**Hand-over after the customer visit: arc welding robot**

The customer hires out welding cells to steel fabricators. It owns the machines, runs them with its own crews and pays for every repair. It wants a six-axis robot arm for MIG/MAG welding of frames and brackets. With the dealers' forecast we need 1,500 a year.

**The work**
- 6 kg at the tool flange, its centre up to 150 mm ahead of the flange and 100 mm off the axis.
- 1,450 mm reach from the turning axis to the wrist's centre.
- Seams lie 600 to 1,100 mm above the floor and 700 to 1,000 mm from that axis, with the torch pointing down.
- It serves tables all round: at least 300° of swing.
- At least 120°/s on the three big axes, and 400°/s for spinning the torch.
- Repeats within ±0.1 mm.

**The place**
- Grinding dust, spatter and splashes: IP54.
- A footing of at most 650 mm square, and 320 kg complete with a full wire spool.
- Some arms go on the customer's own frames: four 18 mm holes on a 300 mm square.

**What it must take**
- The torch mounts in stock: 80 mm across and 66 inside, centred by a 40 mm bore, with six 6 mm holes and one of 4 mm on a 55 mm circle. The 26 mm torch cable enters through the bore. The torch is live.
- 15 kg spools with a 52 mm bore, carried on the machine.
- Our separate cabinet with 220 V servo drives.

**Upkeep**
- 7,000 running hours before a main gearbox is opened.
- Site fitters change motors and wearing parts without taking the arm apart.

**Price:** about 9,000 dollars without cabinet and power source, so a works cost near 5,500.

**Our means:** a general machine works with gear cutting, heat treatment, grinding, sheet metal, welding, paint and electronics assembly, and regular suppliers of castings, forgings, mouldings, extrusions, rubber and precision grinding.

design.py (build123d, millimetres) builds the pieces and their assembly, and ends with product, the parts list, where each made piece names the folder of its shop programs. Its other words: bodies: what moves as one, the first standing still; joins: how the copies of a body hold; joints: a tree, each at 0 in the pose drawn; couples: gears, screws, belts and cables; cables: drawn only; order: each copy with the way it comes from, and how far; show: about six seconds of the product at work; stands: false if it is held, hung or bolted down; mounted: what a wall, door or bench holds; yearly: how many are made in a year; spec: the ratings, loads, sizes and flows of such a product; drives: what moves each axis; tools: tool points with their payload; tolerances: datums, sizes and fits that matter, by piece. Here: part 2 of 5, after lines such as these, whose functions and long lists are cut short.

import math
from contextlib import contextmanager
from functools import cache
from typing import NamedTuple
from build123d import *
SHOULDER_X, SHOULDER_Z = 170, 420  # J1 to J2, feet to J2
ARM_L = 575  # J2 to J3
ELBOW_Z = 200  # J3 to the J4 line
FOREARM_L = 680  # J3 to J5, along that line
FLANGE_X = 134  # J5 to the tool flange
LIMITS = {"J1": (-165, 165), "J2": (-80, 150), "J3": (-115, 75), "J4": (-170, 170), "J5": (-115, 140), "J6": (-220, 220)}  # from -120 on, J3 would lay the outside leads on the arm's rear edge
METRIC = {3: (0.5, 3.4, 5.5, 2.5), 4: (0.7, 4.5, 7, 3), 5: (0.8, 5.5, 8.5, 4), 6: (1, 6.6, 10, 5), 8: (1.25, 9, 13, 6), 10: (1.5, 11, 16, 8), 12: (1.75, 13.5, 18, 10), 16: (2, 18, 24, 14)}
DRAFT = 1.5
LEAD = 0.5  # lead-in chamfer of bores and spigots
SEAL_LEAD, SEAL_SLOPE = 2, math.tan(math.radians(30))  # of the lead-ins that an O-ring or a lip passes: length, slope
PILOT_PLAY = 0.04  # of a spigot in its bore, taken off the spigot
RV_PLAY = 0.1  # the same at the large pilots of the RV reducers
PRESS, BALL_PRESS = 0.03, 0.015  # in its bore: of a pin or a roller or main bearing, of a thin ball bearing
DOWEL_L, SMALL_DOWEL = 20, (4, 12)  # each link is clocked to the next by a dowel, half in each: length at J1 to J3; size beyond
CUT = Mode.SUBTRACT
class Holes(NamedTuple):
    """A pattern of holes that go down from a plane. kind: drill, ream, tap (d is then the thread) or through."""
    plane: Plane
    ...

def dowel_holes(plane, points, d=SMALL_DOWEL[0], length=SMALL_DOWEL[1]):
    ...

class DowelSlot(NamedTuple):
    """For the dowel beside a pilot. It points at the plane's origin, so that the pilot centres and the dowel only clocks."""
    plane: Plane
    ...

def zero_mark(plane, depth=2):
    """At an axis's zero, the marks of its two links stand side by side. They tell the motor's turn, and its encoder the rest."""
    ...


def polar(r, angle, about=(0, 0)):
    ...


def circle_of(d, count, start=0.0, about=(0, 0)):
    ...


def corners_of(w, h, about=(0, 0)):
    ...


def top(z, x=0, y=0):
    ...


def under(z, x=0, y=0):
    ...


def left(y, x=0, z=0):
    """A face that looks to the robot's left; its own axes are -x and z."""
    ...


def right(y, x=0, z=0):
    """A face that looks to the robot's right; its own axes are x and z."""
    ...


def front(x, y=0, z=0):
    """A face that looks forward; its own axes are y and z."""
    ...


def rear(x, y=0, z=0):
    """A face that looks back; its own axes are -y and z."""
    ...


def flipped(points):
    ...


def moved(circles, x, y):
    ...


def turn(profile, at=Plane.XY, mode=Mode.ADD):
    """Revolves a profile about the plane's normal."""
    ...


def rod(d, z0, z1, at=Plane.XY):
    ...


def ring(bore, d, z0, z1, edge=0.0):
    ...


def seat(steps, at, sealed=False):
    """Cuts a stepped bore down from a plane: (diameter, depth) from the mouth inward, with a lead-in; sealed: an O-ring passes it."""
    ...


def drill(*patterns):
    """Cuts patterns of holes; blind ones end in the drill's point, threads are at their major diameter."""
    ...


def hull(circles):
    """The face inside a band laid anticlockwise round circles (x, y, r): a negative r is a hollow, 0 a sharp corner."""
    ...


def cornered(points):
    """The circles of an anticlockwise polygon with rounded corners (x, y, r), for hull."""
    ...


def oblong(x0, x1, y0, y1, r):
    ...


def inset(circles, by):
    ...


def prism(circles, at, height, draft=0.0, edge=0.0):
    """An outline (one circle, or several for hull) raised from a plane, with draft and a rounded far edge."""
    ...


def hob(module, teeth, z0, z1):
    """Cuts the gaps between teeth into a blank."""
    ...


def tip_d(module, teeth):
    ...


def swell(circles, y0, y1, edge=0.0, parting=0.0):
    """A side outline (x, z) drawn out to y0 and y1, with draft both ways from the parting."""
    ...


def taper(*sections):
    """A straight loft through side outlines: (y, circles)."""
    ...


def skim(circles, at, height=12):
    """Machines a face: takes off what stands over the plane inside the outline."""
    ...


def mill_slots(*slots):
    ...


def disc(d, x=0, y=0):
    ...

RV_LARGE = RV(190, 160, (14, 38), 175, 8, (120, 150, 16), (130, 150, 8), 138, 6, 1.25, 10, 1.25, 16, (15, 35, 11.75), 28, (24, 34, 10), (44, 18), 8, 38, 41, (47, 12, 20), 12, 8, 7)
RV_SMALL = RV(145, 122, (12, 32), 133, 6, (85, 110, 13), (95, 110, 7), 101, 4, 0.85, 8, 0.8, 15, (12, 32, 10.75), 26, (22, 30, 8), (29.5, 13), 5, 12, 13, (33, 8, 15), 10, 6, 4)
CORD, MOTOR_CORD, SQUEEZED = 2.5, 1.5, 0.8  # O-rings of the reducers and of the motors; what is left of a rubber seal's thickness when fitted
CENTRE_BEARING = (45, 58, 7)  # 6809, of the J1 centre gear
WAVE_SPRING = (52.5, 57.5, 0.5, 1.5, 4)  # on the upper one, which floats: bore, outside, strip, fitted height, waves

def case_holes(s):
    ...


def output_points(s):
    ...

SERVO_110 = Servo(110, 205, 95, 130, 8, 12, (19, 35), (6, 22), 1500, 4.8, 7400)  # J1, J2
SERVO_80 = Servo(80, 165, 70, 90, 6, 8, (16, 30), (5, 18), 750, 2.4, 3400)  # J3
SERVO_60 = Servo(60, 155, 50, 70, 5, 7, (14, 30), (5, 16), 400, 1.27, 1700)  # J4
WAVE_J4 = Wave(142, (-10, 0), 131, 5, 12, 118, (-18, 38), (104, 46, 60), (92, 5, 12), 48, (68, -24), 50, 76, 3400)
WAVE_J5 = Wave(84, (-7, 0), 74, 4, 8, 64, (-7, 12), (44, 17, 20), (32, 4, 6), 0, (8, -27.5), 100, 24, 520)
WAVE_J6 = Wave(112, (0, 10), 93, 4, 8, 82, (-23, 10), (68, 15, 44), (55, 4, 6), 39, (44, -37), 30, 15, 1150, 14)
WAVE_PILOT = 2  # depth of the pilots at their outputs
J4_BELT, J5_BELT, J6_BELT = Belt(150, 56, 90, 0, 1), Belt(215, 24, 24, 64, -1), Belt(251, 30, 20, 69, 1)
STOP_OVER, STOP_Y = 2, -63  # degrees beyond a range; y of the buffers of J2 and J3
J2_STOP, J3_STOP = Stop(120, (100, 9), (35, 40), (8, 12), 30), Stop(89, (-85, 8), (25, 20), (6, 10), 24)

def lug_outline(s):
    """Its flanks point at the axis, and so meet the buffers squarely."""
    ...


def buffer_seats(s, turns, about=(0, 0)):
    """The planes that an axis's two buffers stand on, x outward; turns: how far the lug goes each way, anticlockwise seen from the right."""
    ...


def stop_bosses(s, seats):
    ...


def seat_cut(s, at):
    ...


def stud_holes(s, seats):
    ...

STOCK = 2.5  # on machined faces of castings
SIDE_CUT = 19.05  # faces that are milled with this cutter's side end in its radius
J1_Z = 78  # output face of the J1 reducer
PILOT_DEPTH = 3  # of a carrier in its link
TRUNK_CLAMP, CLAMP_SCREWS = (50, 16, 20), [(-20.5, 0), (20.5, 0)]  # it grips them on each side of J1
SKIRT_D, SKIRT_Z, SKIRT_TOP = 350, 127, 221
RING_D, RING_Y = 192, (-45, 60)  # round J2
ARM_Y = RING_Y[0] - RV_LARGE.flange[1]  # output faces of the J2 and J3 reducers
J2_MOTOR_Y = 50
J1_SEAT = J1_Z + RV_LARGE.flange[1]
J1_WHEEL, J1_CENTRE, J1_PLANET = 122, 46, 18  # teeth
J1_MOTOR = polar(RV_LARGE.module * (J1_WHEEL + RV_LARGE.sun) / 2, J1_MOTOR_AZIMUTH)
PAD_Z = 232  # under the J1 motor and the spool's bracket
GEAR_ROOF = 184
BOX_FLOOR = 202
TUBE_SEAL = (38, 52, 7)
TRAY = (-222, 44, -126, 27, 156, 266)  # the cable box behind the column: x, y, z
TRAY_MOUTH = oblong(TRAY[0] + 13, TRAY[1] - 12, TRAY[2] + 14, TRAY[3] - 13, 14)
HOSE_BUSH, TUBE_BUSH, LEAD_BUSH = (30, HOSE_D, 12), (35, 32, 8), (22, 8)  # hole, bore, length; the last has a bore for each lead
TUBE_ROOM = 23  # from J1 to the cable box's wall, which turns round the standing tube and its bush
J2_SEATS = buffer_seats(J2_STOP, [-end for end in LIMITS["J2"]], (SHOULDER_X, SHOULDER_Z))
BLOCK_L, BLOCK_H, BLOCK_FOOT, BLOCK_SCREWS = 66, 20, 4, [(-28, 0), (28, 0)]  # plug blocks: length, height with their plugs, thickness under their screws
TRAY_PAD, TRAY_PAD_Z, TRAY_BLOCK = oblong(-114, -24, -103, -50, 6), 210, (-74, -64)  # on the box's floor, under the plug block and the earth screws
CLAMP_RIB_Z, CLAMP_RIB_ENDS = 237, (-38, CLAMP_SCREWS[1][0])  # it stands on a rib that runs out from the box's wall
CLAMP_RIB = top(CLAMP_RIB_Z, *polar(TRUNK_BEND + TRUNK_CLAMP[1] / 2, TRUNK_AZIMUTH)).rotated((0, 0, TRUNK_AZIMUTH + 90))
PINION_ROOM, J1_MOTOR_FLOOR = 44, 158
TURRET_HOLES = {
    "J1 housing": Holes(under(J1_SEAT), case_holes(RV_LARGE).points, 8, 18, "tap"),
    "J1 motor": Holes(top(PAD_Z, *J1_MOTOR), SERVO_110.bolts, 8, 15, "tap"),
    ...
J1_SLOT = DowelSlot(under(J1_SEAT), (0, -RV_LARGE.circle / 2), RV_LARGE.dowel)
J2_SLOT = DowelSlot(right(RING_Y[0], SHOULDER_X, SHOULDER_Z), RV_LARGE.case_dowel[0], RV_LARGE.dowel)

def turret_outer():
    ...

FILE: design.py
@cache
def turret_under():
    """Under the skirt, up into the column, and the J1 gear room."""
    x0, x1, y0, y1, z0, z1 = TRAY
    with BuildPart() as room:
        turn([(0, J1_SEAT - 12), (SKIRT_D - 24, J1_SEAT - 12), (SKIRT_D - 24, SKIRT_Z + 14), (SKIRT_D - 36, SKIRT_Z + 22), (SKIRT_D - 36, SKIRT_TOP - 19, 12), (0, SKIRT_TOP - 11)])
        add(prism(oblong(x0 - 10, -96, y0 - 4, y1 + 4, 10), top(z0 - 1), 80), mode=CUT)
        add(prism(oblong(-110, x1 + 20, y0 - 4, y1 + 4, 10), top(BOX_FLOOR - 9), 80), mode=CUT)
        add(prism(cornered([(68, 190, 0), (164, 190, 0), (164, 340, 0), (84, 384, 0), (68, 316, 20)]), right(-29), -65))
        add(taper((34, cornered([(64, 180, 8), (140, 180, 8), (180, 222, 8), (204, 313, 8), (64, 313, 8)])), (104, cornered([(66, 180, 8), (80, 180, 4), (90, 222, 8), (96, 309, 8), (66, 309, 8)]))))
        add(rod(RING_D - 4, -40, 60, left(0, SHOULDER_X, SHOULDER_Z)), mode=CUT)
        turn([(0, J1_SEAT - STOCK), (RING_D + 2, J1_SEAT - STOCK), (RING_D + 2, J1_SEAT + 24), (RING_D - 14, J1_SEAT + 32), (RING_D - 14, 215), (0, 215)], mode=CUT)
        add(rod(PINION_ROOM + 22, 148, 215, top(0, *J1_MOTOR)), mode=CUT)
        turn([(0, J1_SEAT - 12), (RV_LARGE.pilot - 2 * STOCK, J1_SEAT - 12), (RV_LARGE.pilot - 2 * STOCK, GEAR_ROOF - STOCK), (0, GEAR_ROOF - STOCK)])
        add(prism([(-44, 44, 10), (0, 0, -38), (44, 44, 10), (0, 4, 68)], top(GEAR_ROOF - 4), 30, 0, 4))  # it thins the roof under the pad
        add(prism(disc(PINION_ROOM - 2 * STOCK, *J1_MOTOR), top(J1_MOTOR_FLOOR + STOCK), 50, 0, 4))
    return room.part


@cache
def turret_tray():
    x0, x1, y0, y1, z0, z1 = TRAY
    with BuildPart() as room:
        add(prism(TRAY_MOUTH, top(z1 + 10), BOX_FLOOR + STOCK - z1 - 10, 0, 5))
        add(prism(TRAY_PAD, top(BOX_FLOOR), TRAY_PAD_Z + STOCK - BOX_FLOOR, 5), mode=CUT)
        add(prism(oblong(x0 + 13.5, -108, y0 + 14.5, y1 - 13.5, 14), top(z1 - 20), z0 + 14 - z1 + 20, 0, 5))
        add(prism(oblong(0, x1 + 10, y0 + 15, y1 - 14, 14), top(z1 - 18), BOX_FLOOR + STOCK + 1 - z1 + 18, 0, 5))
        add(prism(disc(TUBE_SEAL[1] + 8), top(BOX_FLOOR + STOCK + 0.5), 22, 0, 5) & prism(oblong(-40, 40, -40, TUBE_ROOM, 1), top(BOX_FLOOR), 40))
        add(prism([(x, 0, TRUNK_CLAMP[1] / 2) for x in CLAMP_RIB_ENDS], CLAMP_RIB.offset(BOX_FLOOR - CLAMP_RIB_Z), CLAMP_RIB_Z - BOX_FLOOR, DRAFT), mode=CUT)
    return room.part


@cache
def turret_ring_room():
    with BuildPart() as room:  # the J2 gear room
        add(prism(disc(RV_LARGE.pilot - 2 * STOCK), right(RING_Y[0] - 10, SHOULDER_X, SHOULDER_Z), RING_Y[0] - 10 - J2_MOTOR_Y + 26, 0, 6))
    return room.part


@cache
def turret_pocket():
    """Between the column's two front ribs."""
    rims = [front(x).location * hull(cornered([(-w, 212, 6), (w, 212, 6), (w - 10, 320, 6), (10 - w, 320, 6)])) for x, w in ((176, 24), (270, 32))]
    return Solid.make_loft([f.outer_wire() for f in rims], ruled=True)


J1_BORES = [(RV_LARGE.pilot, GEAR_ROOF - J1_SEAT), (CENTRE_BEARING[1] + BALL_PRESS, GEAR_ROOF - J1_SEAT + CENTRE_BEARING[2] + WAVE_SPRING[3]),
            (TUBE_SEAL[1], BOX_FLOOR - J1_SEAT), (TUBE_SEAL[1] - 8, BOX_FLOOR + STOCK + 1 - J1_SEAT)]
J1_MOTOR_BORES = [*SERVO_110.seat, (PINION_ROOM, PAD_Z - J1_MOTOR_FLOOR)]
J2_BORES = [(RV_LARGE.pilot, 31)]
J2_MOTOR_BORES = [*SERVO_110.seat, (PINION_ROOM, 28)]
J2_MOTOR_FACE = oblong(-57, 57, -57, 57, 10)
PAD_FACE = oblong(-110, 40, TRAY[3], 190, 10)
TRAY_EDGES = (TRAY[0] - 8, TRAY[1] - 3.5, TRAY[2] - 8, TRAY[3] + 8)


@cache
def make_turret():
    with BuildPart() as turret:
        add(turret_outer())
        add([turret_under(), turret_tray(), turret_ring_room(), turret_pocket()], mode=CUT)
        skim(disc(RING_D + 40), under(J1_SEAT))
        seat(J1_BORES, under(J1_SEAT), sealed=True)
        skim(PAD_FACE, top(PAD_Z))
        seat(J1_MOTOR_BORES, top(PAD_Z, *J1_MOTOR))
        skim(oblong(*TRAY_EDGES, 10), top(TRAY[5]))
        skim(disc(RING_D + 4), right(RING_Y[0], SHOULDER_X, SHOULDER_Z))
        seat(J2_BORES, right(RING_Y[0], SHOULDER_X, SHOULDER_Z), sealed=True)
        skim(J2_MOTOR_FACE, left(J2_MOTOR_Y, SHOULDER_X, SHOULDER_Z))
        seat(J2_MOTOR_BORES, left(J2_MOTOR_Y, SHOULDER_X, SHOULDER_Z))
        skim(inset(TRAY_PAD, -4), top(TRAY_PAD_Z))
        for at in J2_SEATS:
            skim(seat_cut(J2_STOP, at), right(STOP_Y + J2_STOP.half), 40)
        mill_slots(J1_SLOT, J2_SLOT)
        drill(*TURRET_HOLES.values())
    return turret.part


# ---------------------------------------------------------------- upper arm: about J2, standing upright
ARM_FACE = ARM_Y + PILOT_DEPTH  # its two hubs' faces
ARM_BACK, ARM_PARTING, ARM_WALL = -160, -98, 10
HUBS = ((0, 89, RV_LARGE, -103), (ARM_L, 63, RV_SMALL, -100))  # height, radius, reducer, floor of the cup
ARM_SIDE = [(0, 0, 89), *cornered([(89, 30, 0), (38, 150, 300), (34, 430, 600), (63, 570, 0)])[1:3], (0, ARM_L, 63), *cornered([(-63, 580, 0), (-106, 350, 1100), (-96, 0, 0)])[1:2]]
ARM_CROWN = [(ARM_BACK + 46, -100, 0), (-40, -100, 0), (-40, ARM_L + 75, 0), (ARM_BACK + 42, ARM_L + 75, 0), (ARM_BACK, 470, 300), (ARM_BACK, 110, 300)]  # y, z
CUP_WALL = 12
ARM_CLIPS = [(-66, 190), (-66, 300)]  # x, z of the clips that hold the welding lead
ARM_LUGS = [(J2_STOP, 0), (J3_STOP, ARM_L)]
LUG_RIBS = [oblong(-120, 120, 70, 160, 1), oblong(-120, 120, 466, 530, 1)]  # across the arm, behind the lugs
RIB_Y = -106  # of those ribs
HOSE_CLAMP = (*TRUNK_CLAMP[:2], 28)  # it grips the main harness inside the arm
HOSE_CLAMPS = [(-47, 148), (8, 492)]


def arm_holes(hub):
    z, _, s, floor = hub
    return Holes(left(ARM_FACE, 0, z), output_points(s), METRIC[s.output[1]][1], ARM_FACE - floor + STOCK)


ARM_HOLES = {"J2": arm_holes(HUBS[0]), "J3": arm_holes(HUBS[1]),
             "grease": Holes(left(ARM_Y), [(0, 0), (0, ARM_L)], 10, 24, "tap through"),
             "clips": Holes(right(ARM_BACK), ARM_CLIPS, 5, ARM_WALL + 1, "tap through"),
             **{f"{axis} dowel": dowel_holes(left(ARM_Y, 0, z), s.output_dowel, s.dowel, DOWEL_L) for axis, (z, _, s, _) in zip(("J2", "J3"), HUBS)},
             "clamps": Holes(left(ARM_FACE - 4), flipped([p for at in HOSE_CLAMPS for p in moved(CLAMP_SCREWS, *at)]), METRIC[5][1], ARM_FACE - 4 - RIB_Y),
             "earth": Holes(right(HUBS[0][3]), [(38, 0)], 5, 10, "tap"),
             "J2 mark": zero_mark(front(HUBS[0][1], ARM_FACE - 12)),
             "J3 mark": zero_mark(rear(-HUBS[1][1] - 1, ARM_FACE - 12, ARM_L))}


def arm_shell(wall, edge):
    with BuildPart() as shell:
        add(swell(inset(ARM_SIDE, wall), ARM_BACK - 10, ARM_FACE - 4 - wall, 0, ARM_PARTING))
        add(prism(cornered([(y + wall * (y < -100), z, r) for y, z, r in ARM_CROWN]), front(-120), 240), mode=Mode.INTERSECT)
        fillet([e for e in shell.edges() if e.bounding_box().max.Y < ARM_PARTING - 5 and not all(abs(f.normal_at().Y) > 0.5 for f in shell.faces() if e in f.edges())], edge)
        fillet(shell.faces().sort_by(Axis.Y)[-1].edges(), edge / 2)
    return shell.part


@cache
def arm_outer():
    with BuildPart() as outer:
        add(arm_shell(0, 9))
        for z, r, s, _ in HUBS:
            add(prism(disc(2 * r - 12, 0, z), right(ARM_FACE - 8), -8 - STOCK, 5))
        add([prism(lug_outline(s), right(ARM_FACE - 5, 0, z), ARM_FACE - 5 - STOP_Y - s.half + 2, DRAFT, 2) for s, z in ARM_LUGS])
    return outer.part


def cup(hub):
    z, r, _, floor = hub
    return prism(disc(2 * (r - CUP_WALL) + 4, 0, z), right(ARM_BACK - 5), ARM_BACK - 5 - floor + STOCK, DRAFT, 4)


@cache
def arm_room():
    """The harness's way from cup to cup."""
    with BuildPart() as room:
        add(arm_shell(ARM_WALL, 5) & prism(oblong(-150, 150, 48, ARM_L - 36, 1), right(0), 200))
        for z, r, _, floor in HUBS:
            add(rod(2 * r - 8, 0, 40, left(floor - STOCK - 0.5, 0, z)), mode=CUT)
        add([prism(rib, right(RIB_Y), -20) for rib in LUG_RIBS], mode=CUT)
        add([cup(hub) for hub in HUBS])
    return room.part


@cache
def make_upper_arm():
    with BuildPart() as arm:
        add(arm_outer())
        add(arm_room(), mode=CUT)
        for z, r, s, floor in HUBS:
            skim(disc(2 * r), left(ARM_FACE, 0, z))
            seat([(s.seal[0] + RV_PLAY, PILOT_DEPTH)], left(ARM_FACE, 0, z))
            skim(disc(2 * s.output[0] + 2 * s.output[1] + 2), right(floor, 0, z))
        drill(*ARM_HOLES.values())
    return arm.part


# ---------------------------------------------------------------- elbow: about J3, the J4 line level
J3_SEAT = ARM_Y + RV_SMALL.flange[1]
J3_MOTOR_Y = 31
BARREL_D, BARREL = 166, (38, 255)  # round J4
ELBOW_WALL = 7
SHELF_Z = 88  # carries the feeder's bracket
J4_MOTOR, J4_MOTOR_WALL = (80, J4_BELT.span), 12  # x of its flange, y of its shaft
J4_SLIDE = (-0.75, 2)  # of that motor, to slacken and to tighten its belt
J3_SEATS = buffer_seats(J3_STOP, LIMITS["J3"])
GEAR_CASE = [(0, 0, BARREL_D / 2 + 1), (J4_MOTOR[1], 0, 57)]  # y, z about the J4 line
CASE_RIM = 9
BULKHEAD = (92, 110)  # carries the J4 reducer
FACE_SEAL = (144, 156, 7)  # a V-ring that closes the barrel against the forearm
MOUTH, SEAL_GROOVE = (138, 243), (FACE_SEAL[0], FACE_SEAL[1] + 2)  # the collar in the barrel's mouth: bore, x of its back; the groove in it, whose inner wall stretches the V-ring and whose floor backs it
JUNCTION = (56, 192, 84, 140, 105)  # box on the left: x, z, y of its rim
JUNCTION_SCREWS = corners_of(JUNCTION[1] - JUNCTION[0] - 20, JUNCTION[3] - JUNCTION[2] - 20, ((JUNCTION[0] + JUNCTION[1]) / 2, (JUNCTION[2] + JUNCTION[3]) / 2))
JUNCTION_MOUTH = oblong(JUNCTION[0] + 17, JUNCTION[1] - 17, JUNCTION[2] + 9, JUNCTION[3] - 9, 10)
HOSE_WEB, WEB_GAP, WRIST_PORT = (44, 52), (92, 132), (160, 114)  # across the junction box: y; x of the gap that the plug block bridges; x, z of the bush that grips the wrist's harness
JUNCTION_BLOCK, JUNCTION_EARTHS = (112, 105.5), [(85, 123), (139, 123)]  # on that web: x, z
J3_PORT = (98, 90)  # x, y of the bush under the box
ELBOW_PORT = (94, 105.5, -72)  # x, z, y of the pad where the harness comes in
ELBOW_WEB = [(0, 0, 71), *cornered([(60, -40, 0), (142, 30, 90), (168, 88, 30), (215, 112, 0)])[1:3], (208, 135, 14), (52, 140, 12), (26, SHELF_Z + STOCK + 12, -10), (-62, SHELF_Z + STOCK - 6, 8)]
WEB_ROOM = cornered([(14, 40, 5), (68, -20, 5), (135, 38, 60), (163, 104, 5), (140, 113, 5), (46, 113, 6), (34, 80, 12), (14, 78, 5)])
CASE_NOTCHES = [(*polar(BARREL_D / 2 - 3.5, a), a) for a in (85, 135, 180, 225, 275)] + [(*polar(52.5, a, (J4_MOTOR[1], 0)), a) for a in (75, 0, -75)]  # y, z, the way out
CASE_SCREWS_AT = [(y, z) for y, z, _ in CASE_NOTCHES]
TOP_BARS = (60, 138)  # x of the two bars that carry accessories
BAR_Z = 294
MOUTH_PAD = oblong(208, 224, 260, 290, 4)  # a third, lower bar near the barrel's mouth
WEB_PANEL = cornered([(52, -33, 4), (133, 36, 80), (152, 78, 5), (52, 78, 5)])  # sunk into the web's left side, within a rim
EYE_BOSS = 30  # in the rear bar, for a DIN 580 M12 eye bolt (340 kg). The robot hangs upright from it with J2 16 degrees back and the forearm level
SHELF_SCREWS = corners_of(44, 50, (-30, 0))

ELBOW_HOLES = {
    "J3 housing": Holes(right(J3_SEAT), case_holes(RV_SMALL).points, 6, 17, "tap"),
    "J3 motor": Holes(left(J3_MOTOR_Y), SERVO_80.bolts, 6, 14, "tap"),
    "grease": Holes(left(J3_MOTOR_Y + STOCK), circle_of(103, 4), 10, 27, "tap through"),  # they also hold it down for milling
    "junction": Holes(left(JUNCTION[4]), flipped(JUNCTION_SCREWS), 4, 10, "tap"),
    "cover": Holes(rear(BARREL[0], 0, ELBOW_Z), flipped(CASE_SCREWS_AT), 4, 10, "tap"),
    "J4 reducer": Holes(rear(BULKHEAD[0], 0, ELBOW_Z), WAVE_J4.bolts, WAVE_J4.screw, 11, "tap"),
    "J4 motor": Holes(front(J4_MOTOR[0], J4_MOTOR[1] + sum(J4_SLIDE) / 2, ELBOW_Z), SERVO_60.bolts, 8, J4_MOTOR_WALL + 2),
    "shelf": Holes(top(SHELF_Z), SHELF_SCREWS, 6, 12, "tap"),
    "bars": Holes(top(BAR_Z), [(x, y) for x in TOP_BARS for y in (-27, 27)], 6, 10, "tap"),
    "eye": Holes(top(BAR_Z), [(TOP_BARS[0], 0)], 12, 20, "tap through"),
    "block": Holes(left(HOSE_WEB[1], *JUNCTION_BLOCK), BLOCK_SCREWS, 4, HOSE_WEB[1] - HOSE_WEB[0], "tap through"),
    "earth": Holes(left(HOSE_WEB[1]), flipped(JUNCTION_EARTHS), 5, HOSE_WEB[1] - HOSE_WEB[0], "tap through"),
    **stud_holes(J3_STOP, J3_SEATS),
    "port": Holes(right(ELBOW_PORT[2]), [ELBOW_PORT[:2]], HOSE_BUSH[0], 38),
    "J3 leads": Holes(under(JUNCTION[2] + 2, *J3_PORT), [(0, 0)], LEAD_BUSH[0], 10),
    "J4 leads": Holes(front(JUNCTION[1] - 1.5), [(72, 107)], LEAD_BUSH[0], 18.5),
    "wrist leads": Holes(left(HOSE_WEB[1], *WRIST_PORT), [(0, 0)], LEAD_BUSH[0], HOSE_WEB[1] - HOSE_WEB[0]),
    "J3 mark": zero_mark(rear(-RV_SMALL.d / 2 - 1, J3_SEAT + 4)),
    "J4 mark": zero_mark(under(ELBOW_Z - BARREL_D / 2, BARREL[1] - 6)),
}
J3_SLOT = DowelSlot(right(J3_SEAT), RV_SMALL.case_dowel[0], RV_SMALL.dowel)
J4_PILOT = [(J4_MOTOR[1] + way, ELBOW_Z, (SERVO_60.pilot + PILOT_PLAY) / 2) for way in J4_SLIDE]
J4_LINE = front(0, 0, ELBOW_Z)

@cache
def elbow_outer():
    x0, x1, z0, z1, y1 = JUNCTION
    with BuildPart() as case:
        add(prism(GEAR_CASE, J4_LINE.offset(BARREL[0] - STOCK), 60))
        add(swell(oblong(0, J4_MOTOR[0] + STOCK + 4.5, 80, 300, 1), -100, 180), mode=Mode.INTERSECT)
    with BuildPart() as outer:
        turn([(0, BARREL[0] - STOCK), (BARREL_D, BARREL[0] - STOCK), (BARREL_D, BARREL[1] + STOCK), (0, BARREL[1] + STOCK)], J4_LINE)
        add(case.part)
        add(swell(ELBOW_WEB, J3_SEAT + 6, 45, 6))
        add(swell(disc(RV_SMALL.d + 4), J3_SEAT - STOCK, 46, 2))
        add(swell(oblong(x0, x1, z0, z1, 10), 0, y1 + STOCK))
        add(swell(oblong(ELBOW_PORT[0] - 30, ELBOW_PORT[0] + 30, ELBOW_PORT[1] - 26, ELBOW_PORT[1] + 50, 12), ELBOW_PORT[2], 0, 4))
        add(stop_bosses(J3_STOP, J3_SEATS))
        for x in TOP_BARS:
            add(swell(oblong(x - 10, x + 10, BAR_Z - 40, BAR_Z + STOCK + 1, 4), -40, 40, 3))
        add(swell(MOUTH_PAD, -32, 32, 3))
        add(rod(EYE_BOSS, BAR_Z - 20, BAR_Z + 9, top(0, TOP_BARS[0])) & swell(oblong(0, 120, BAR_Z - 30, BAR_Z + STOCK, 1), -20, 20))
        add(prism(WEB_PANEL, right(47), 4.5, 10, 1.5), mode=CUT)
        add(prism([(0, 0, 64), (70, 30, 22), (66, 62, 12), (-36, 62, 12)], right(47), 47 - J3_MOTOR_Y - STOCK, 4, 4), mode=CUT)  # recess of the J3 motor and its plugs
    return outer.part


@cache
def elbow_room():
    """J4 belt room, bulkhead's bore, harness room and junction box."""
    x0, x1, z0, z1, y1 = JUNCTION
    bore, inside = WAVE_J4.body - 2 * STOCK, BARREL_D - 2 * ELBOW_WALL
    with BuildPart() as room:
        add(prism(JUNCTION_MOUTH, right(y1 + 10), y1 + 10 - J3_SEAT - 14, 0, 5))
        add(prism(WEB_ROOM, right(-34), -50, 0, 4))
        add(prism(cornered([(102, 14, 4), (134, 40, 40), (158, 100, 4), (102, 100, 4)]), right(0), -35, 0, 3))
        add(prism(oblong(BULKHEAD[1] + 2, x1 - 18, z1 - 20, z1 + 20, 4), right(J3_SEAT + 15), J3_SEAT + 15 - 43))
        add([rod(BARREL_D - 2, 0, BULKHEAD[1] + 1, J4_LINE), rod(RV_SMALL.d, -50, 50, left(0))], mode=CUT)
        add([prism(oblong(*ends, z0, z1, 2), right(HOSE_WEB[1]), HOSE_WEB[1] - HOSE_WEB[0]) for ends in ((x0, WEB_GAP[0]), (WEB_GAP[1], x1))], mode=CUT)
        turn([(0, 20), (inside - 3, 20), (inside - 3, BULKHEAD[0] - STOCK), (bore, BULKHEAD[0] - STOCK), (bore, BULKHEAD[1]), (inside, BULKHEAD[1], 4),
              (inside, MOUTH[1], 3), (MOUTH[0] - 2 * STOCK, MOUTH[1]), (MOUTH[0] - 2 * STOCK, 275), (0, 275)], J4_LINE)
        add(prism(inset(GEAR_CASE, CASE_RIM), J4_LINE.offset(20), J4_MOTOR[0] - J4_MOTOR_WALL - 20, 0, 3))
    return room.part


@cache
def elbow_ring_room():
    with BuildPart() as room:  # the J3 gear room
        add(prism(disc(RV_SMALL.pilot - 2 * STOCK), right(J3_SEAT - 10), J3_SEAT - 10 - J3_MOTOR_Y + 21, 0, 6))
    return room.part


J3_BORES = [(RV_SMALL.pilot, 26)]
J3_MOTOR_FACE, J3_MOTOR_BORES = oblong(-43, 43, -43, 43, 10), [*SERVO_80.seat, (36, 23)]
J4_BORES = [(WAVE_J4.body + PILOT_PLAY, BULKHEAD[1] - BULKHEAD[0] + 1)]
J4_MOTOR_FACE = oblong(J4_MOTOR[0], J4_MOTOR[0] + SIDE_CUT + 0.02, JUNCTION[3] + 2, ELBOW_Z + 80, SIDE_CUT / 2)
J4_MOTOR_EDGE = BARREL_D / 2 + 0.5
JUNCTION_FACE = inset(oblong(*JUNCTION[:4], 10), -1)
ROOT_GAP = 2  # between barrel and forearm
SEAL_FLOOR = BARREL[1] + ROOT_GAP - FACE_SEAL[2]
SHELF_FACE = oblong(-100, 24, SHELF_Z, SHELF_Z + SIDE_CUT + 0.02, SIDE_CUT / 2)
COVER_FACE = inset(GEAR_CASE, CASE_RIM / 2 - SIDE_CUT / 2)


@cache
def make_elbow():
    with BuildPart() as elbow:
        add(elbow_outer())
        add([elbow_room(), elbow_ring_room()], mode=CUT)
        skim(disc(RV_SMALL.d + 6), right(J3_SEAT))
        seat(J3_BORES, right(J3_SEAT), sealed=True)
        for at in J3_SEATS:
            skim(seat_cut(J3_STOP, at), right(STOP_Y + J3_STOP.half), 30)
        skim(J3_MOTOR_FACE, left(J3_MOTOR_Y))
        seat(J3_MOTOR_BORES, left(J3_MOTOR_Y))
        skim(JUNCTION_FACE, right(JUNCTION[4]), -40)
        skim(COVER_FACE, J4_LINE.offset(BARREL[0]), -9)
        skim(disc(WAVE_J4.d + 4), rear(BULKHEAD[0], 0, ELBOW_Z))
        seat(J4_BORES, rear(BULKHEAD[0], 0, ELBOW_Z))
        skim(disc(BARREL_D + 20), J4_LINE.offset(BARREL[1]))
        seat([(MOUTH[0], BARREL[1] - MOUTH[1])], J4_LINE.offset(BARREL[1]))
        turn([(SEAL_GROOVE[0], SEAL_FLOOR), (SEAL_GROOVE[1], SEAL_FLOOR), (SEAL_GROOVE[1], BARREL[1]), (SEAL_GROOVE[0] - 2 * LEAD, BARREL[1]), (SEAL_GROOVE[0], BARREL[1] - LEAD)], J4_LINE, CUT)
        skim(J4_MOTOR_FACE, right(J4_MOTOR_EDGE), -100)
        skim(J4_PILOT, front(J4_MOTOR[0] + 1), -J4_MOTOR_WALL - 3)
        skim(SHELF_FACE, right(50), 130)
        skim(oblong(30, 170, -60, 60, 10), top(BAR_Z))
        mill_slots(J3_SLOT)
        drill(*ELBOW_HOLES.values())
    return elbow.part


# ---------------------------------------------------------------- forearm: x from J3, z = 0 on the J4 line
ROOT = (BARREL[1] + ROOT_GAP, BARREL[1] + ROOT_GAP + 10, 160)  # its disc: from, to, diameter
CHEEK_IN, CHEEK_SEAT, CHEEK_FLOOR, CHEEK_RIM, COVER_Y = 60, 72, 74, 85, 106  # y of its faces
CHEEK_SIDE = [(269, 30, 10), (408, -76, -100), (605, -52, -30), (FOREARM_L, 0, 55), (638, 68, -22), (425, 0, 100), (330, 66, 40), (269, 74, 10)]
CHEEK_LIP = 7
BELLY = [(262, 78, 14, 50, -47), (380, 79, 17, 55, -29), (480, 80, 3, 67, -28), (560, 80, -13, 70, -30), (645, 80, -24, 72, -35)]  # x; y, z of the shoulder; y, z of the keel
TUNNEL = [(ROOT[1], 41, -42, 64), (400, 46, -26, 64), (490, 57, -24, CHEEK_IN)]  # x, half width and z at the keel, half width above; the torch cable runs in it
TUNNEL_ROOF, BRIDGE_END = 37, 466
ROOT_RIB, ROOT_RIB_Y = [(262, -31, 4), (334, 4, 4)], 69  # a gusset on each side, from the root's disc up along the belly
COVER_NOTCHES = [(266, 52, 180), (345, 98, 85), (445, 24.5, 255), (500, 76, 75), (590, -10.5, 255), (*polar(48.5, 45, (FOREARM_L, 0)), 45), (*polar(48.5, -45, (FOREARM_L, 0)), -45), (320, 28, 270)]  # x, z, the way out
COVER_SCREWS = [(x, z) for x, z, _ in COVER_NOTCHES]
J4_FLANGE = (80, 66, 48)  # diameter, screw circle, spigot
ROOT_LEADS = (0, 54)  # y, z of the hole for the wrist motors' leads
SUPPORT_BEARING, BEVEL_BEARING, SMALL_BEARING = (60, 78, 10), (8, 22, 7), (8, 16, 5)  # 6812, 608 and 688
BEVEL_SEAT, BEVEL_SHOULDER, BEVEL_MOUTH = BEVEL_BEARING[1] - BALL_PRESS, 19.5, 24  # bores of the trunnion
MOTOR_PLATE = oblong(-43, 43, -23, 23, 7)
MOTOR_PLATE_SCREWS = [(-33, -14), (-33, 14), (36, -7)]
TIGHTER, SLACKER = 2, 5.5  # a wrist motor's travel; the latter lets the belt over the pulleys' flanges
PLATE_SEAT = oblong(-43.5 - TIGHTER, 43.5 + SLACKER, -24, 24, 8)
PLUG_WINDOWS = {1: oblong(405, 455, 46, 82, 8), -1: oblong(282, 340, 46, 76, 8)}  # in each cheek, over the plugs of the other cheek's motor
ROOT_SEAT = (79, ROOT[1] - 1.5, 3)  # under the washers of the root's screws, cut from behind: diameter, x, width of the cutter


def cheek(side, y):
    """A face of the left (1) or right (-1) cheek, and what turns side outlines into its own axes."""
    return (left(y), flipped) if side > 0 else (right(-y), list)


def cheek_holes(side):
    belt, (rim, own), (floor, _) = J6_BELT if side > 0 else J5_BELT, cheek(side, CHEEK_RIM), cheek(side, CHEEK_SEAT)
    holes = {"cover": Holes(rim, own(COVER_SCREWS), 4, 10, "tap"), "motor": Holes(floor, own(moved(MOTOR_PLATE_SCREWS, belt.x, belt.height)), 4, CHEEK_SEAT - CHEEK_IN, "tap through")}
    return holes if side > 0 else {**holes, "reducer": Holes(floor, moved(WAVE_J5.bolts, FOREARM_L, 0), WAVE_J5.screw, CHEEK_SEAT - CHEEK_IN, "tap through")}


ROOT_HOLES = {"screws": Holes(rear(ROOT[0]), circle_of(J4_FLANGE[1], 8, 22.5), METRIC[6][1], ROOT[1] - ROOT[0]),
              "leads": Holes(rear(ROOT[0]), [ROOT_LEADS], LEAD_BUSH[0], ROOT[1] - ROOT[0] + 1)}
ROOT_SLOT = DowelSlot(rear(ROOT[0]), (0, -J4_FLANGE[1] / 2), SMALL_DOWEL[0], SMALL_DOWEL[1] / 2 + 1)
FOREARM_MARKS = [zero_mark(under(-ROOT[2] / 2, ROOT[0] + 4)), zero_mark(front(FOREARM_L + 55.5, -CHEEK_IN - 5))]


@cache
def belt_room():
    """The hollow under the right cover, with a boss at each screw."""
    mouth = CHEEK_RIM + STOCK + 1
    with BuildPart() as room:
        add(prism(inset(CHEEK_SIDE, CHEEK_LIP), right(-mouth), CHEEK_FLOOR - mouth, 2))
        add([prism(disc(12, x, z), right(1 - CHEEK_FLOOR), mouth - CHEEK_FLOOR + 2, 2) for x, z in COVER_SCREWS], mode=CUT)
    return room.part


@cache
def forearm_outer():
    def section(x, y1, z1, y2, z2):
        half = [(y2, z2, 7), (y1, z1, 12), (y1 + 1, 34, 1)]
        return (front(x).location * hull(cornered(half + flipped(half)[::-1]))).outer_wire()
    with BuildPart() as outer:
        add(swell(inset(CHEEK_SIDE, -2), -CHEEK_RIM - STOCK, CHEEK_RIM + STOCK))
        add(Solid.make_loft([section(*s) for s in BELLY]))
        add(swell(ROOT_RIB, -ROOT_RIB_Y, ROOT_RIB_Y, 1.5))
        turn([(0, ROOT[0] - STOCK), (ROOT[2], ROOT[0] - STOCK), (ROOT[2], ROOT[1], 2), (0, ROOT[1])], front(0))
        add([belt_room(), belt_room().mirror(Plane.XZ)], mode=CUT)
    return outer.part


@cache
def fork_gap():
    """The tunnel under the bridge and the room between the cheeks."""
    def arch(x, keel, z, wide):
        half = [(keel, -90, 0), (keel, z, 20), (wide, 8, 20), (wide, TUNNEL_ROOF, 12)]
        return (front(x).location * hull(cornered(half + flipped(half)[::-1]))).outer_wire()
    nose = cornered([(TUNNEL[-1][0], -90, 0), (760, -90, 0), (760, 120, 0), (BRIDGE_END - 14, 120, 0), (BRIDGE_END + 4, 66, 40), (BRIDGE_END, TUNNEL_ROOF - 6, 0), (TUNNEL[-1][0], 6, 0)])
    with BuildPart() as gap:
        add(Solid.make_loft([arch(*s) for s in TUNNEL], ruled=True))
        add(prism(nose, right(CHEEK_IN), 2 * CHEEK_IN))
        add(rod(WAVE_J5.body - 2 * STOCK, -CHEEK_RIM - 8, CHEEK_RIM + 8, left(0, FOREARM_L)))
        add(rod(J4_FLANGE[2] - 2 * STOCK, ROOT[0] - 20, ROOT[1] + 1, front(0)))
    return gap.part


@cache
def motor_room():
    """Inside the bridge, with a window for each motor and one for its plugs."""
    side = cornered([(ROOT[1], TUNNEL_ROOF + 5, 4), (BRIDGE_END - 8, TUNNEL_ROOF + 5, 6), (BRIDGE_END - 8, 87, 10), (325, 99, 30), (ROOT[1], 77, 4)])
    with BuildPart() as room:
        add(prism(side, right(CHEEK_IN), 2 * CHEEK_IN))
        for belt in (J5_BELT, J6_BELT):
            for window in (moved(oblong(-26.5, 29, -21.5, 21.5, 3), belt.x, belt.height), PLUG_WINDOWS[belt.side]):
                add(prism(window, right(0), -belt.side * (CHEEK_RIM + 8)))
    return room.part


HUB_BORES = {1: [(SUPPORT_BEARING[1] - BALL_PRESS, SUPPORT_BEARING[2]), (SUPPORT_BEARING[1] - 5, CHEEK_SEAT - CHEEK_IN + 1)], -1: [(WAVE_J5.body + PILOT_PLAY, CHEEK_SEAT - CHEEK_IN + 1)]}
HUB_FACE = WAVE_J5.d + 2


def hub_plane(side):
    return left(CHEEK_SEAT, FOREARM_L) if side > 0 else right(-CHEEK_SEAT, FOREARM_L)


@cache
def make_forearm():
    with BuildPart() as forearm:
        add(forearm_outer())
        add([fork_gap(), motor_room()], mode=CUT)
        skim(disc(ROOT[2] + 60), rear(ROOT[0]))
        seat([(J4_FLANGE[2], ROOT[1] - ROOT[0] + 1)], rear(ROOT[0]))
        for belt in (J5_BELT, J6_BELT):
            skim(oblong(240, 760, -80, 130, 1), right(belt.side * CHEEK_RIM), -belt.side * 6)
            skim(moved(PLATE_SEAT, belt.x, belt.height), right(belt.side * CHEEK_SEAT), -belt.side * 14)
            skim(disc(HUB_FACE), hub_plane(belt.side), 14)
            seat(HUB_BORES[belt.side], hub_plane(belt.side))
            drill(*cheek_holes(belt.side).values())
        skim(disc(ROOT_SEAT[0]), front(ROOT_SEAT[1]), ROOT_SEAT[2])
        mill_slots(ROOT_SLOT)
        drill(*ROOT_HOLES.values(), *FOREARM_MARKS)
    return forearm.part


FOAM_T, COVER_WALL, COVER_EDGE = 2, 2.5, 7
FOAM_GAP = 1.35  # the foam is squeezed by a third
COVER_FOOT = CHEEK_RIM + FOAM_GAP
LIMITER, LIMITER_FLANGE = (4.2, 6, FOAM_GAP + COVER_WALL), (8, 0.8)  # a brass sleeve at each screw stands on the cheek, so that no screw squeezes the plastic


@cache
def make_cover_sleeve():
    (bore, d, length), (flange, thick) = LIMITER, LIMITER_FLANGE
    with BuildPart() as sleeve:
        turn([(bore, 0), (d, 0), (d + 0.08, FOAM_GAP), (d + 0.08, length), (flange, length), (flange, length + thick), (bore, length + thick)])
    return sleeve.part


def notches(ways, r):
    """Slots from screws (x, y, the way out) to a gasket's edge, so that it seals inside them."""
    return [[(x, y, r), (*polar(14, way, (x, y)), r)] for x, y, way in ways]


def cover_body(wall):
    """The right cover's outside, or with a wall its inside; the screws sit in notches."""
    with BuildPart() as body:
        add(prism(inset(CHEEK_SIDE, wall), right(-COVER_FOOT), COVER_Y - COVER_FOOT - wall, 3, COVER_EDGE - wall))
        add([prism([(x, z, 4.5 + wall), (*polar(14, way, (x, z)), 6 + wall)], right(-COVER_FOOT - COVER_WALL + wall), COVER_Y - COVER_FOOT + 2, -2) for x, z, way in COVER_NOTCHES], mode=CUT)
    return body.part


@cache
def make_right_cover():
    with BuildPart() as cover:
        add(cover_body(0))
        add(cover_body(COVER_WALL), mode=CUT)
        drill(Holes(right(-COVER_FOOT - COVER_WALL), COVER_SCREWS, LIMITER[1], COVER_WALL))
    return cover.part


@cache
def make_left_cover():
    with BuildPart() as cover:
        add(mirror(make_right_cover(), Plane.XZ, mode=Mode.PRIVATE))
    return cover.part


@cache
def make_cover_gasket():
    with BuildPart() as gasket:
        with BuildSketch():
            add(hull(CHEEK_SIDE))
            add(hull(inset(CHEEK_SIDE, CHEEK_LIP)), mode=CUT)
            with Locations(*COVER_SCREWS):
                Circle(7)
            add(hull(CHEEK_SIDE), mode=Mode.INTERSECT)
            add([hull(notch) for notch in notches(COVER_NOTCHES, LIMITER[1] / 2 + 0.3)], mode=CUT)
        extrude(amount=FOAM_T)
    return gasket.part


# ---------------------------------------------------------------- wrist: about J5, x toward the flange
WRIST_D, WRIST = 112, (61, 109)
WRIST_Y, WRIST_GAP, WRIST_HUB = 57, (-42, 22), 33
J6_PINION, J6_WHEEL, J6_MODULE = 22, 54, 1
POST_Y = J6_MODULE * (J6_PINION + J6_WHEEL) / 2
J6_ROOM = 70  # floor of the gear room
TRUNNION_SCREWS = circle_of(51, 4, 45)
BEVEL_ROOM, POST_LOCK = 42, 46
MITRE_BACK, SHIM_T = 20, 2.5  # mounting distance of the mitre gears, which the ring behind the post's gear sets there: it is chosen by its thickness
POST_SHOULDER = MITRE_BACK + SHIM_T  # the post's bearings slide in up to it

J6_BORES = [(WAVE_J6.body + PILOT_PLAY, WRIST[1] - J6_ROOM), (TUBE_SEAL[1], WRIST[1] - J6_ROOM + TUBE_SEAL[2]), (TUBE_SEAL[0] + 3, WRIST[1] - WRIST[0] + 3)]
POST_BORES = [(math.ceil(tip_d(J6_MODULE, J6_PINION)) + 1, WRIST[1] - J6_ROOM)]
POST_SEAT = [(SMALL_BEARING[1], J6_ROOM - POST_SHOULDER)]
BEVEL_BORES = [(BEVEL_ROOM, WRIST_Y - WRIST_GAP[1] + 2)]
J5_BORES = [(WAVE_J5.output[0] + PILOT_PLAY, WAVE_PILOT)]
J5_SCREW_SEAT, J5_SEAT_D = WRIST_GAP[0] - 2, BEVEL_ROOM - 0.5
WRIST_HOLES = {
    "J6 reducer": Holes(front(WRIST[1]), WAVE_J6.bolts, WAVE_J6.screw, 11, "tap"),
    "post": Holes(front(J6_ROOM), [(POST_Y, 0)], 13.5, J6_ROOM - 17),
    "trunnion": Holes(left(WRIST_Y), TRUNNION_SCREWS, 4, 11, "tap"),
    "J5 reducer": Holes(right(-WRIST_Y), WAVE_J5.output_holes.points, METRIC[4][1], WRIST_Y + WRIST_GAP[0]),
    "J5 dowel": Holes(left(J5_SCREW_SEAT), WAVE_J5.dowel.points, SMALL_DOWEL[0], WRIST_Y + J5_SCREW_SEAT, "ream through"),
    "lock": Holes(top(WRIST_HUB), [(POST_LOCK, POST_Y)], 5, WRIST_HUB - 6, "tap through"),
    "fill": Holes(top(WRIST_D / 2), [(J6_ROOM + 8, 0)], 6, 16, "tap through"),  # grease for the spur gears
    "vent": Holes(under(-WRIST_D / 2), [(J6_ROOM + 8, 0)], 6, 16, "tap through"),
    "mitre grease": Holes(top(WRIST_HUB), [(0, POST_Y)], 6, 13, "tap through"),
    "J5 mark": zero_mark(right(-WRIST_Y, WRIST[0] + 2)),
    "J6 mark": zero_mark(top(WRIST_D / 2, WRIST[1] - 5)),
}


@cache
def wrist_outer():
    plan = oblong(-60, WRIST[0], *WRIST_GAP, 6)
    with BuildPart() as drum:
        turn([(0, WRIST[0] - 2), (WRIST_D, WRIST[0] - 2, 4), (WRIST_D, WRIST[1] + STOCK), (0, WRIST[1] + STOCK)], front(0))
        add([prism(oblong(0, WRIST[0] - 1.5, -70, 70, 1), top(0), way * 60, -DRAFT) for way in (1, -1)], mode=CUT)
    with BuildPart() as outer:
        add(swell([(0, 0, WRIST_HUB), (96, -15, 8), (97, 0, 8), (96, 15, 8)], -WRIST_Y - STOCK, 0, 3, -30))
        add(swell([(0, 0, WRIST_HUB), (WRIST[1] - 2.6, -17, 4), (WRIST[1] - 1.8, 0, 4), (WRIST[1] - 2.6, 17, 4)], 0, WRIST_Y + STOCK, 3, 30))
        add([prism(plan, top(0), way * 60, -DRAFT) for way in (1, -1)], mode=CUT)
        add(drum.part)
    return outer.part


@cache
def wrist_room():
    with BuildPart() as room:
        turn([(0, WRIST[0] - 14), (TUBE_SEAL[0] - 2, WRIST[0] - 14), (TUBE_SEAL[0] - 2, J6_ROOM + STOCK), (WAVE_J6.body - 2 * STOCK, J6_ROOM + STOCK, 3), (WAVE_J6.body - 2 * STOCK, WRIST[1] + 25), (0, WRIST[1] + 25)], front(0))
    return room.part


@cache
def make_wrist():
    with BuildPart() as wrist:
        add(wrist_outer())
        add(wrist_room(), mode=CUT)
        for face in (front(WRIST[1]), left(WRIST_Y), right(-WRIST_Y)):
            skim(disc(260), face)
        seat(J6_BORES, front(WRIST[1]))
        seat(POST_BORES, front(WRIST[1], POST_Y))
        seat(POST_SEAT, front(J6_ROOM, POST_Y))
        seat(BEVEL_BORES, left(WRIST_Y))
        skim(disc(J5_SEAT_D), left(J5_SCREW_SEAT))
        seat(J5_BORES, right(-WRIST_Y))
        drill(*WRIST_HOLES.values())
    return wrist.part


# ---------------------------------------------------------------- gears, shafts and tubes that the maker cuts

def keyway(bore, width):
    """DIN 6885: how far a hub's keyway reaches from the axis."""
    return bore / 2 + width / 2 - 0.2


PINIONS = {RV_LARGE: (SERVO_110, 32, 32, 49, 62), RV_SMALL: (SERVO_80, 27, 29, 47, 54)}  # motor, hub, and from the motor's face: end of the hub, start and end of the teeth
HOB_ROOM = 8  # of neck before the teeth; beyond it the hub slopes away from the hob
HUB_START, CHIP_ROOM = 4, 2.6
END_SCREW = {SERVO_110: 6, SERVO_80: 5, SERVO_60: 5}


def pinion_profile(s):
    motor, hub, z1, z2, z3 = PINIONS[s]
    hole, neck, (bore, floor) = METRIC[END_SCREW[motor]][1], s.module * (s.sun - 3), motor.shaft
    return [(bore + 0.02, HUB_START, LEAD), (hub, HUB_START, LEAD), (hub, z1), (neck, z2 - HOB_ROOM), (neck, z2), (tip_d(s.module, s.sun), z2), (tip_d(s.module, s.sun), z3), (hole, z3), (hole, floor), (bore + 0.02, floor)]


@cache
def make_input_pinion(s):
    motor, _, _, z2, z3 = PINIONS[s]
    with BuildPart() as pinion:
        turn(pinion_profile(s))
        hob(s.module, s.sun, z2, z3)
        with Locations((0, 0, HUB_START)):
            Box(keyway(motor.shaft[0], motor.key[0]), motor.key[0], motor.shaft[1] - CHIP_ROOM - HUB_START, align=(Align.MIN, Align.CENTER, Align.MIN), mode=CUT)
    return pinion.part


CENTRE_TEETH_Z, WHEEL_TEETH_Z = (RV_LARGE.planet_z, RV_LARGE.planet_z + 9), (93, 102)
J1_TUBE, J4_TUBE, J6_TUBE = (35, 38, 134), (40, 45, 128), (35, 38, 76)  # bore, outside, length
J1_COLLAR = (43, SQUEEZED * CORD)  # of the J1 tube; it lies in the carrier's rebate


WHEEL_SEAT, WHEEL_HUB, SHRINK = 50, (70, 87), 0.07  # the J1 wheel is shrunk on, which bears 340 N m against the motor's 100; its hub: diameter, z
CENTRE_FOOT = CENTRE_BEARING[0] - BALL_PRESS  # the centre gear's lower journal slides into its bearing, which lies under the planets


def centre_gear_profile():
    (a, b), (journal, _, width), tip = CENTRE_TEETH_Z, CENTRE_BEARING, tip_d(RV_LARGE.module, J1_CENTRE)
    low, high, end = RV_LARGE.hold_top, GEAR_ROOF - J1_Z, WHEEL_TEETH_Z[1]
    return [(39.5, low - width), (CENTRE_FOOT, low - width, LEAD), (CENTRE_FOOT, low), (48, low), (48, a), (tip, a), (tip, b), (53, b), (53, WHEEL_HUB[1]), (WHEEL_SEAT + SHRINK, WHEEL_HUB[1]),
            (WHEEL_SEAT + SHRINK, end, LEAD), (48, end), (48, high), (journal, high), (journal, high + width, LEAD), (39.5, high + width)]


@cache
def make_centre_gear():
    with BuildPart() as gear:
        turn(centre_gear_profile())
        hob(RV_LARGE.module, J1_CENTRE, *CENTRE_TEETH_Z)
    return gear.part


def j1_wheel_profile():
    (hub, z0), (z1, z2), tip = WHEEL_HUB, WHEEL_TEETH_Z, tip_d(RV_LARGE.module, J1_WHEEL)
    return [(WHEEL_SEAT, z0, LEAD), (hub, z0, LEAD), (hub, z1), (tip, z1), (tip, z2), (WHEEL_SEAT, z2, LEAD)]


@cache
def make_j1_wheel():
    with BuildPart() as wheel:
        turn(j1_wheel_profile())
        hob(RV_LARGE.module, J1_WHEEL, *WHEEL_TEETH_Z)
    return wheel.part


def tube_profile(bore, d, length, collar=()):
    end = [(collar[0], 0), collar, (d + 0.07, collar[1])] if collar else [(d + 0.07, 0, LEAD)]
    return [(bore, 0), *end, (d + 0.07, 10), (d, 11), (d, length - SEAL_LEAD), (d - 1.5, length), (bore, length)]


@cache
def make_cable_tube(bore, d, length, collar=()):
    with BuildPart() as tube:  # its thicker end is pressed in
        turn(tube_profile(bore, d, length, collar))
    return tube.part


BELT_LAND, BELT_BACK, BELT_MIDDLE = 0.38, 0.8, 13.85  # inside and outside the pitch line; from a pulley's hub end
J4_PULLEY_Z, J4_PULLEY_HUB = 11, 28  # from the motor's face; the hub goes on to the shaft's shoulder
J4_WHEEL_D, WHEEL_Z, WHEEL_WEB = 2 * (J4_BELT.radii[1] - BELT_LAND), (7, 19), 10  # from the J4 unit's input end, rearward
HTD_GROOVE = (1.28, 0.9, 0.3, 1.25)  # HTD 3M: depth, radius of root and tips, the tips' centres from the middle
J4_WHEEL_HOLES = Holes(top(WHEEL_WEB), circle_of(58, 6), METRIC[4][1], WHEEL_WEB)


def htd_outline(d, teeth):
    deep, root, tip, aside = HTD_GROOVE
    spread = math.degrees(aside / (d / 2 - tip))
    groove = [(d / 2 - tip, -spread, tip), (d / 2 - deep + root, 0, -root), (d / 2 - tip, spread, tip)]
    return [(*polar(reach, k * 360 / teeth + angle), r) for k in range(teeth) for reach, angle, r in groove]


@cache
def make_j4_wheel():
    pilot, (z0, z1) = WAVE_J4.input[0] + PILOT_PLAY, WHEEL_Z
    with BuildPart() as wheel:  # a hobbed pulley without flanges, so that the belt slides on
        add(prism(htd_outline(J4_WHEEL_D, J4_BELT.wheel), top(z0), z1 - z0))
        turn([(0, 0), (pilot, 0), (pilot, -WAVE_PILOT, LEAD), (76, -WAVE_PILOT, LEAD), (76, z0), (0, z0)])
        seat([(74, z1 - WHEEL_WEB), (WAVE_J4.bore, z1)], top(z1))
        drill(J4_WHEEL_HOLES)
    return wheel.part


J4_OUTPUT_X = BULKHEAD[0] + WAVE_J4.output[1]
SHAFT_L = ROOT[0] - J4_OUTPUT_X
J4_SHAFT_PROFILE = [(J4_TUBE[1], -WAVE_PILOT, LEAD), (WAVE_J4.output[2] - PILOT_PLAY, -WAVE_PILOT, LEAD), (WAVE_J4.output[2] - PILOT_PLAY, 0), (WAVE_J4.output[0], 0, LEAD), (WAVE_J4.output[0], 8, LEAD), (60, 8), (52, 16),
                    (52, SHAFT_L - 26), (J4_FLANGE[0], SHAFT_L - 12), (J4_FLANGE[0], SHAFT_L, LEAD), (J4_FLANGE[2] - PILOT_PLAY, SHAFT_L), (J4_FLANGE[2] - PILOT_PLAY, SHAFT_L + 4, LEAD),
                    (J4_TUBE[0], SHAFT_L + 4, 1), (J4_TUBE[0], 18), (J4_TUBE[1], 18)]
J4_SHAFT_HOLES = {"reducer": Holes(top(8), WAVE_J4.output_holes.points, METRIC[5][1], 8), "forearm": Holes(top(SHAFT_L), ROOT_HOLES["screws"].points, 6, 23, "tap through"),
                  "forearm's dowel": dowel_holes(top(SHAFT_L), [ROOT_SLOT.point])}
J4_SLOT = DowelSlot(under(0), WAVE_J4.dowel.points[0], SMALL_DOWEL[0], 8)


@cache
def make_j4_shaft():
    with BuildPart() as shaft:
        turn(J4_SHAFT_PROFILE)
        mill_slots(J4_SLOT)
        drill(*J4_SHAFT_HOLES.values())
    return shaft.part


TRUNNION_Y = (WRIST_Y - 4, CHEEK_SEAT + 5)  # z is y here
TRUNNION_BEARINGS = (POST_Y + MITRE_BACK, TRUNNION_Y[1] - BEVEL_BEARING[2])
TRUNNION_PROFILE = [(BEVEL_MOUTH, TRUNNION_Y[0], LEAD), (BEVEL_ROOM - PILOT_PLAY, TRUNNION_Y[0], LEAD), (BEVEL_ROOM - PILOT_PLAY, WRIST_Y), (SUPPORT_BEARING[0], WRIST_Y, LEAD), (SUPPORT_BEARING[0], CHEEK_SEAT),
                    (SUPPORT_BEARING[0] + 5, CHEEK_SEAT), (SUPPORT_BEARING[0] + 5, TRUNNION_Y[1], LEAD), (BEVEL_SEAT, TRUNNION_Y[1], LEAD), (BEVEL_SEAT, TRUNNION_BEARINGS[1]), (BEVEL_SHOULDER, TRUNNION_BEARINGS[1]),
                    (BEVEL_SHOULDER, TRUNNION_BEARINGS[0] + BEVEL_BEARING[2]), (BEVEL_SEAT, TRUNNION_BEARINGS[0] + BEVEL_BEARING[2]), (BEVEL_SEAT, TRUNNION_BEARINGS[0]), (BEVEL_MOUTH, TRUNNION_BEARINGS[0] - 1)]

TRUNNION_HOLES = Holes(top(TRUNNION_Y[1]), TRUNNION_SCREWS, METRIC[4][1], TRUNNION_Y[1] - WRIST_Y)


@cache
def make_trunnion():
    with BuildPart() as trunnion:
        turn(TRUNNION_PROFILE)
        drill(TRUNNION_HOLES)
    return trunnion.part


FLAT = 3.5  # of the 8 mm shafts, from the axis
SHAFT_START, PULLEY_Y = 7.5, TRUNNION_Y[1] + SHIM_T  # from the mitre gears' apex; y of the pulleys' hubs
BEVEL_SHAFT_END = PULLEY_Y + 19 - POST_Y
BEVEL_SHAFT_PROFILE = ring(0, BEVEL_BEARING[0], SHAFT_START, BEVEL_SHAFT_END, LEAD)
BEVEL_FLATS = [(SHAFT_START, MITRE_BACK - 1), (PULLEY_Y - POST_Y, BEVEL_SHAFT_END)]
POST_TEETH_Z = (J6_ROOM + 2, J6_ROOM + 10)
SHIM = (8.1, 10.4, SHIM_T)  # between a small bearing's inner ring and the hub beside it
POST_BEARINGS = (POST_SHOULDER, J6_ROOM - SMALL_BEARING[2])
POST_SHAFT_PROFILE = [(0, SHAFT_START), (SMALL_BEARING[0], SHAFT_START, LEAD), (SMALL_BEARING[0], J6_ROOM), (10.4, J6_ROOM), (10.4, POST_TEETH_Z[0]),
                      (tip_d(J6_MODULE, J6_PINION), POST_TEETH_Z[0]), (tip_d(J6_MODULE, J6_PINION), POST_TEETH_Z[1]), (0, POST_TEETH_Z[1])]


def flats(spans):
    for z0, z1 in spans:
        with Locations((FLAT, 0, z0)):
            Box(2, 10, z1 - z0, align=(Align.MIN, Align.CENTER, Align.MIN), mode=CUT)


@cache
def make_bevel_shaft():
    with BuildPart() as shaft:
        turn(BEVEL_SHAFT_PROFILE)
        flats(BEVEL_FLATS)
    return shaft.part


@cache
def make_post_shaft():
    with BuildPart() as shaft:
        turn(POST_SHAFT_PROFILE)
        hob(J6_MODULE, J6_PINION, *POST_TEETH_Z)
        flats(BEVEL_FLATS[:1])
    return shaft.part


SPACER = (POST_BEARINGS[0] + SMALL_BEARING[2], POST_BEARINGS[1])  # it touches the outer rings only
SPACER_PROFILE = [(13.4, SPACER[0]), *ring(0, SMALL_BEARING[1] - PILOT_PLAY, *SPACER, 0.3)[1:3], (13.4, SPACER[1]), (9, SPACER[1] - 2), (9, SPACER[0] + 2)]
J6_WHEEL_BORE, J6_WHEEL_LIP = WAVE_J6.input[0] - 0.04, POST_TEETH_Z[0] - 1.5  # it is pressed on up to its lip
J6_WHEEL_PROFILE = [(J6_WHEEL_BORE, POST_TEETH_Z[0]), (40, POST_TEETH_Z[0]), (40, J6_WHEEL_LIP), (49, J6_WHEEL_LIP), (49, POST_TEETH_Z[0]),
                    (tip_d(J6_MODULE, J6_WHEEL), POST_TEETH_Z[0]), (tip_d(J6_MODULE, J6_WHEEL), POST_TEETH_Z[1]), (J6_WHEEL_BORE, POST_TEETH_Z[1], LEAD)]


@cache
def make_bearing_spacer():
    with BuildPart() as spacer:
        turn(SPACER_PROFILE)
    return spacer.part


@cache
def make_j6_wheel():
    with BuildPart() as wheel:
        turn(J6_WHEEL_PROFILE)
        hob(J6_MODULE, J6_WHEEL, *POST_TEETH_Z)
    return wheel.part


J6_OUTPUT_X = WRIST[1] + WAVE_J6.output[1]
TOOL_SPIGOT, TOOL_CIRCLE = 67.97, 55  # hollow wrist flange: 68 spigot, six M4 and a 4 H7 pin hole on 55
TOOL_PIN, J6_TUBE_END = [polar(TOOL_CIRCLE / 2, 180 + WAVE_J6.dowel_at)], FLANGE_X - 2
FLANGE_PROFILE = [(J6_TUBE[1], J6_OUTPUT_X - WAVE_PILOT, LEAD), (WAVE_J6.output[2] - PILOT_PLAY, J6_OUTPUT_X - WAVE_PILOT, LEAD), (WAVE_J6.output[2] - PILOT_PLAY, J6_OUTPUT_X), (TOOL_SPIGOT, J6_OUTPUT_X, LEAD),
                  (TOOL_SPIGOT, FLANGE_X, LEAD), (J6_TUBE[0], FLANGE_X, LEAD), (J6_TUBE[0], J6_TUBE_END), (J6_TUBE[1], J6_TUBE_END)]
FLANGE_HOLES = {"reducer": Holes(top(FLANGE_X), WAVE_J6.output_holes.points, METRIC[4][1], FLANGE_X - J6_OUTPUT_X, sink=(8, 5)),
                "tool": Holes(top(FLANGE_X), circle_of(TOOL_CIRCLE, 6), 4, FLANGE_X - J6_OUTPUT_X, "tap through"),
                "tool's dowel": Holes(top(FLANGE_X), TOOL_PIN, SMALL_DOWEL[0], FLANGE_X - J6_OUTPUT_X, "ream through")}
J6_SLOT = DowelSlot(top(FLANGE_X), WAVE_J6.dowel.points[0], SMALL_DOWEL[0], FLANGE_X - J6_OUTPUT_X)
FLANGE_MARK = zero_mark(left(TOOL_SPIGOT / 2, 0, J6_OUTPUT_X + 3), 1)
INSULATOR_T, MOUNT_D, MOUNT_ROOM, MOUNT_FLOOR = 4, 80, 66, 6
CUP_FLOOR, CUP_H, CUP_BORE = 2, 13, 62.6  # of the laminate cup that lines the torch's mount round the screws' heads
SLEEVE_HOLE, SLEEVE = 6, (4.1, 5.9, 7.8)  # the sleeves keep the screws' shanks off the mount, and carry no load
TORCH_DOWEL = (SMALL_DOWEL[0] - 0.02, SMALL_DOWEL[1])  # of ceramic, bonded into the insulator: it clocks the torch's mount to the flange
MOUNT_BORE, INSULATOR_END = 40, FLANGE_X + INSULATOR_T
INSULATOR_PROFILE = [(J6_TUBE[0], FLANGE_X), (68.1, FLANGE_X), (68.1, FLANGE_X - 4, LEAD), (MOUNT_D, FLANGE_X - 4, LEAD), (MOUNT_D, INSULATOR_END),
                     (MOUNT_BORE - PILOT_PLAY, INSULATOR_END), (MOUNT_BORE - PILOT_PLAY, INSULATOR_END + 3, LEAD), (J6_TUBE[0], INSULATOR_END + 3)]
INSULATOR_HOLES = [Holes(top(INSULATOR_END), FLANGE_HOLES["tool"].points, METRIC[4][1], INSULATOR_T), Holes(top(INSULATOR_END), TOOL_PIN, SMALL_DOWEL[0], INSULATOR_T, "ream through")]


@cache
def make_tool_flange():
    with BuildPart() as flange:
        turn(FLANGE_PROFILE)
        mill_slots(J6_SLOT)
        drill(*FLANGE_HOLES.values(), FLANGE_MARK)
    return flange.part
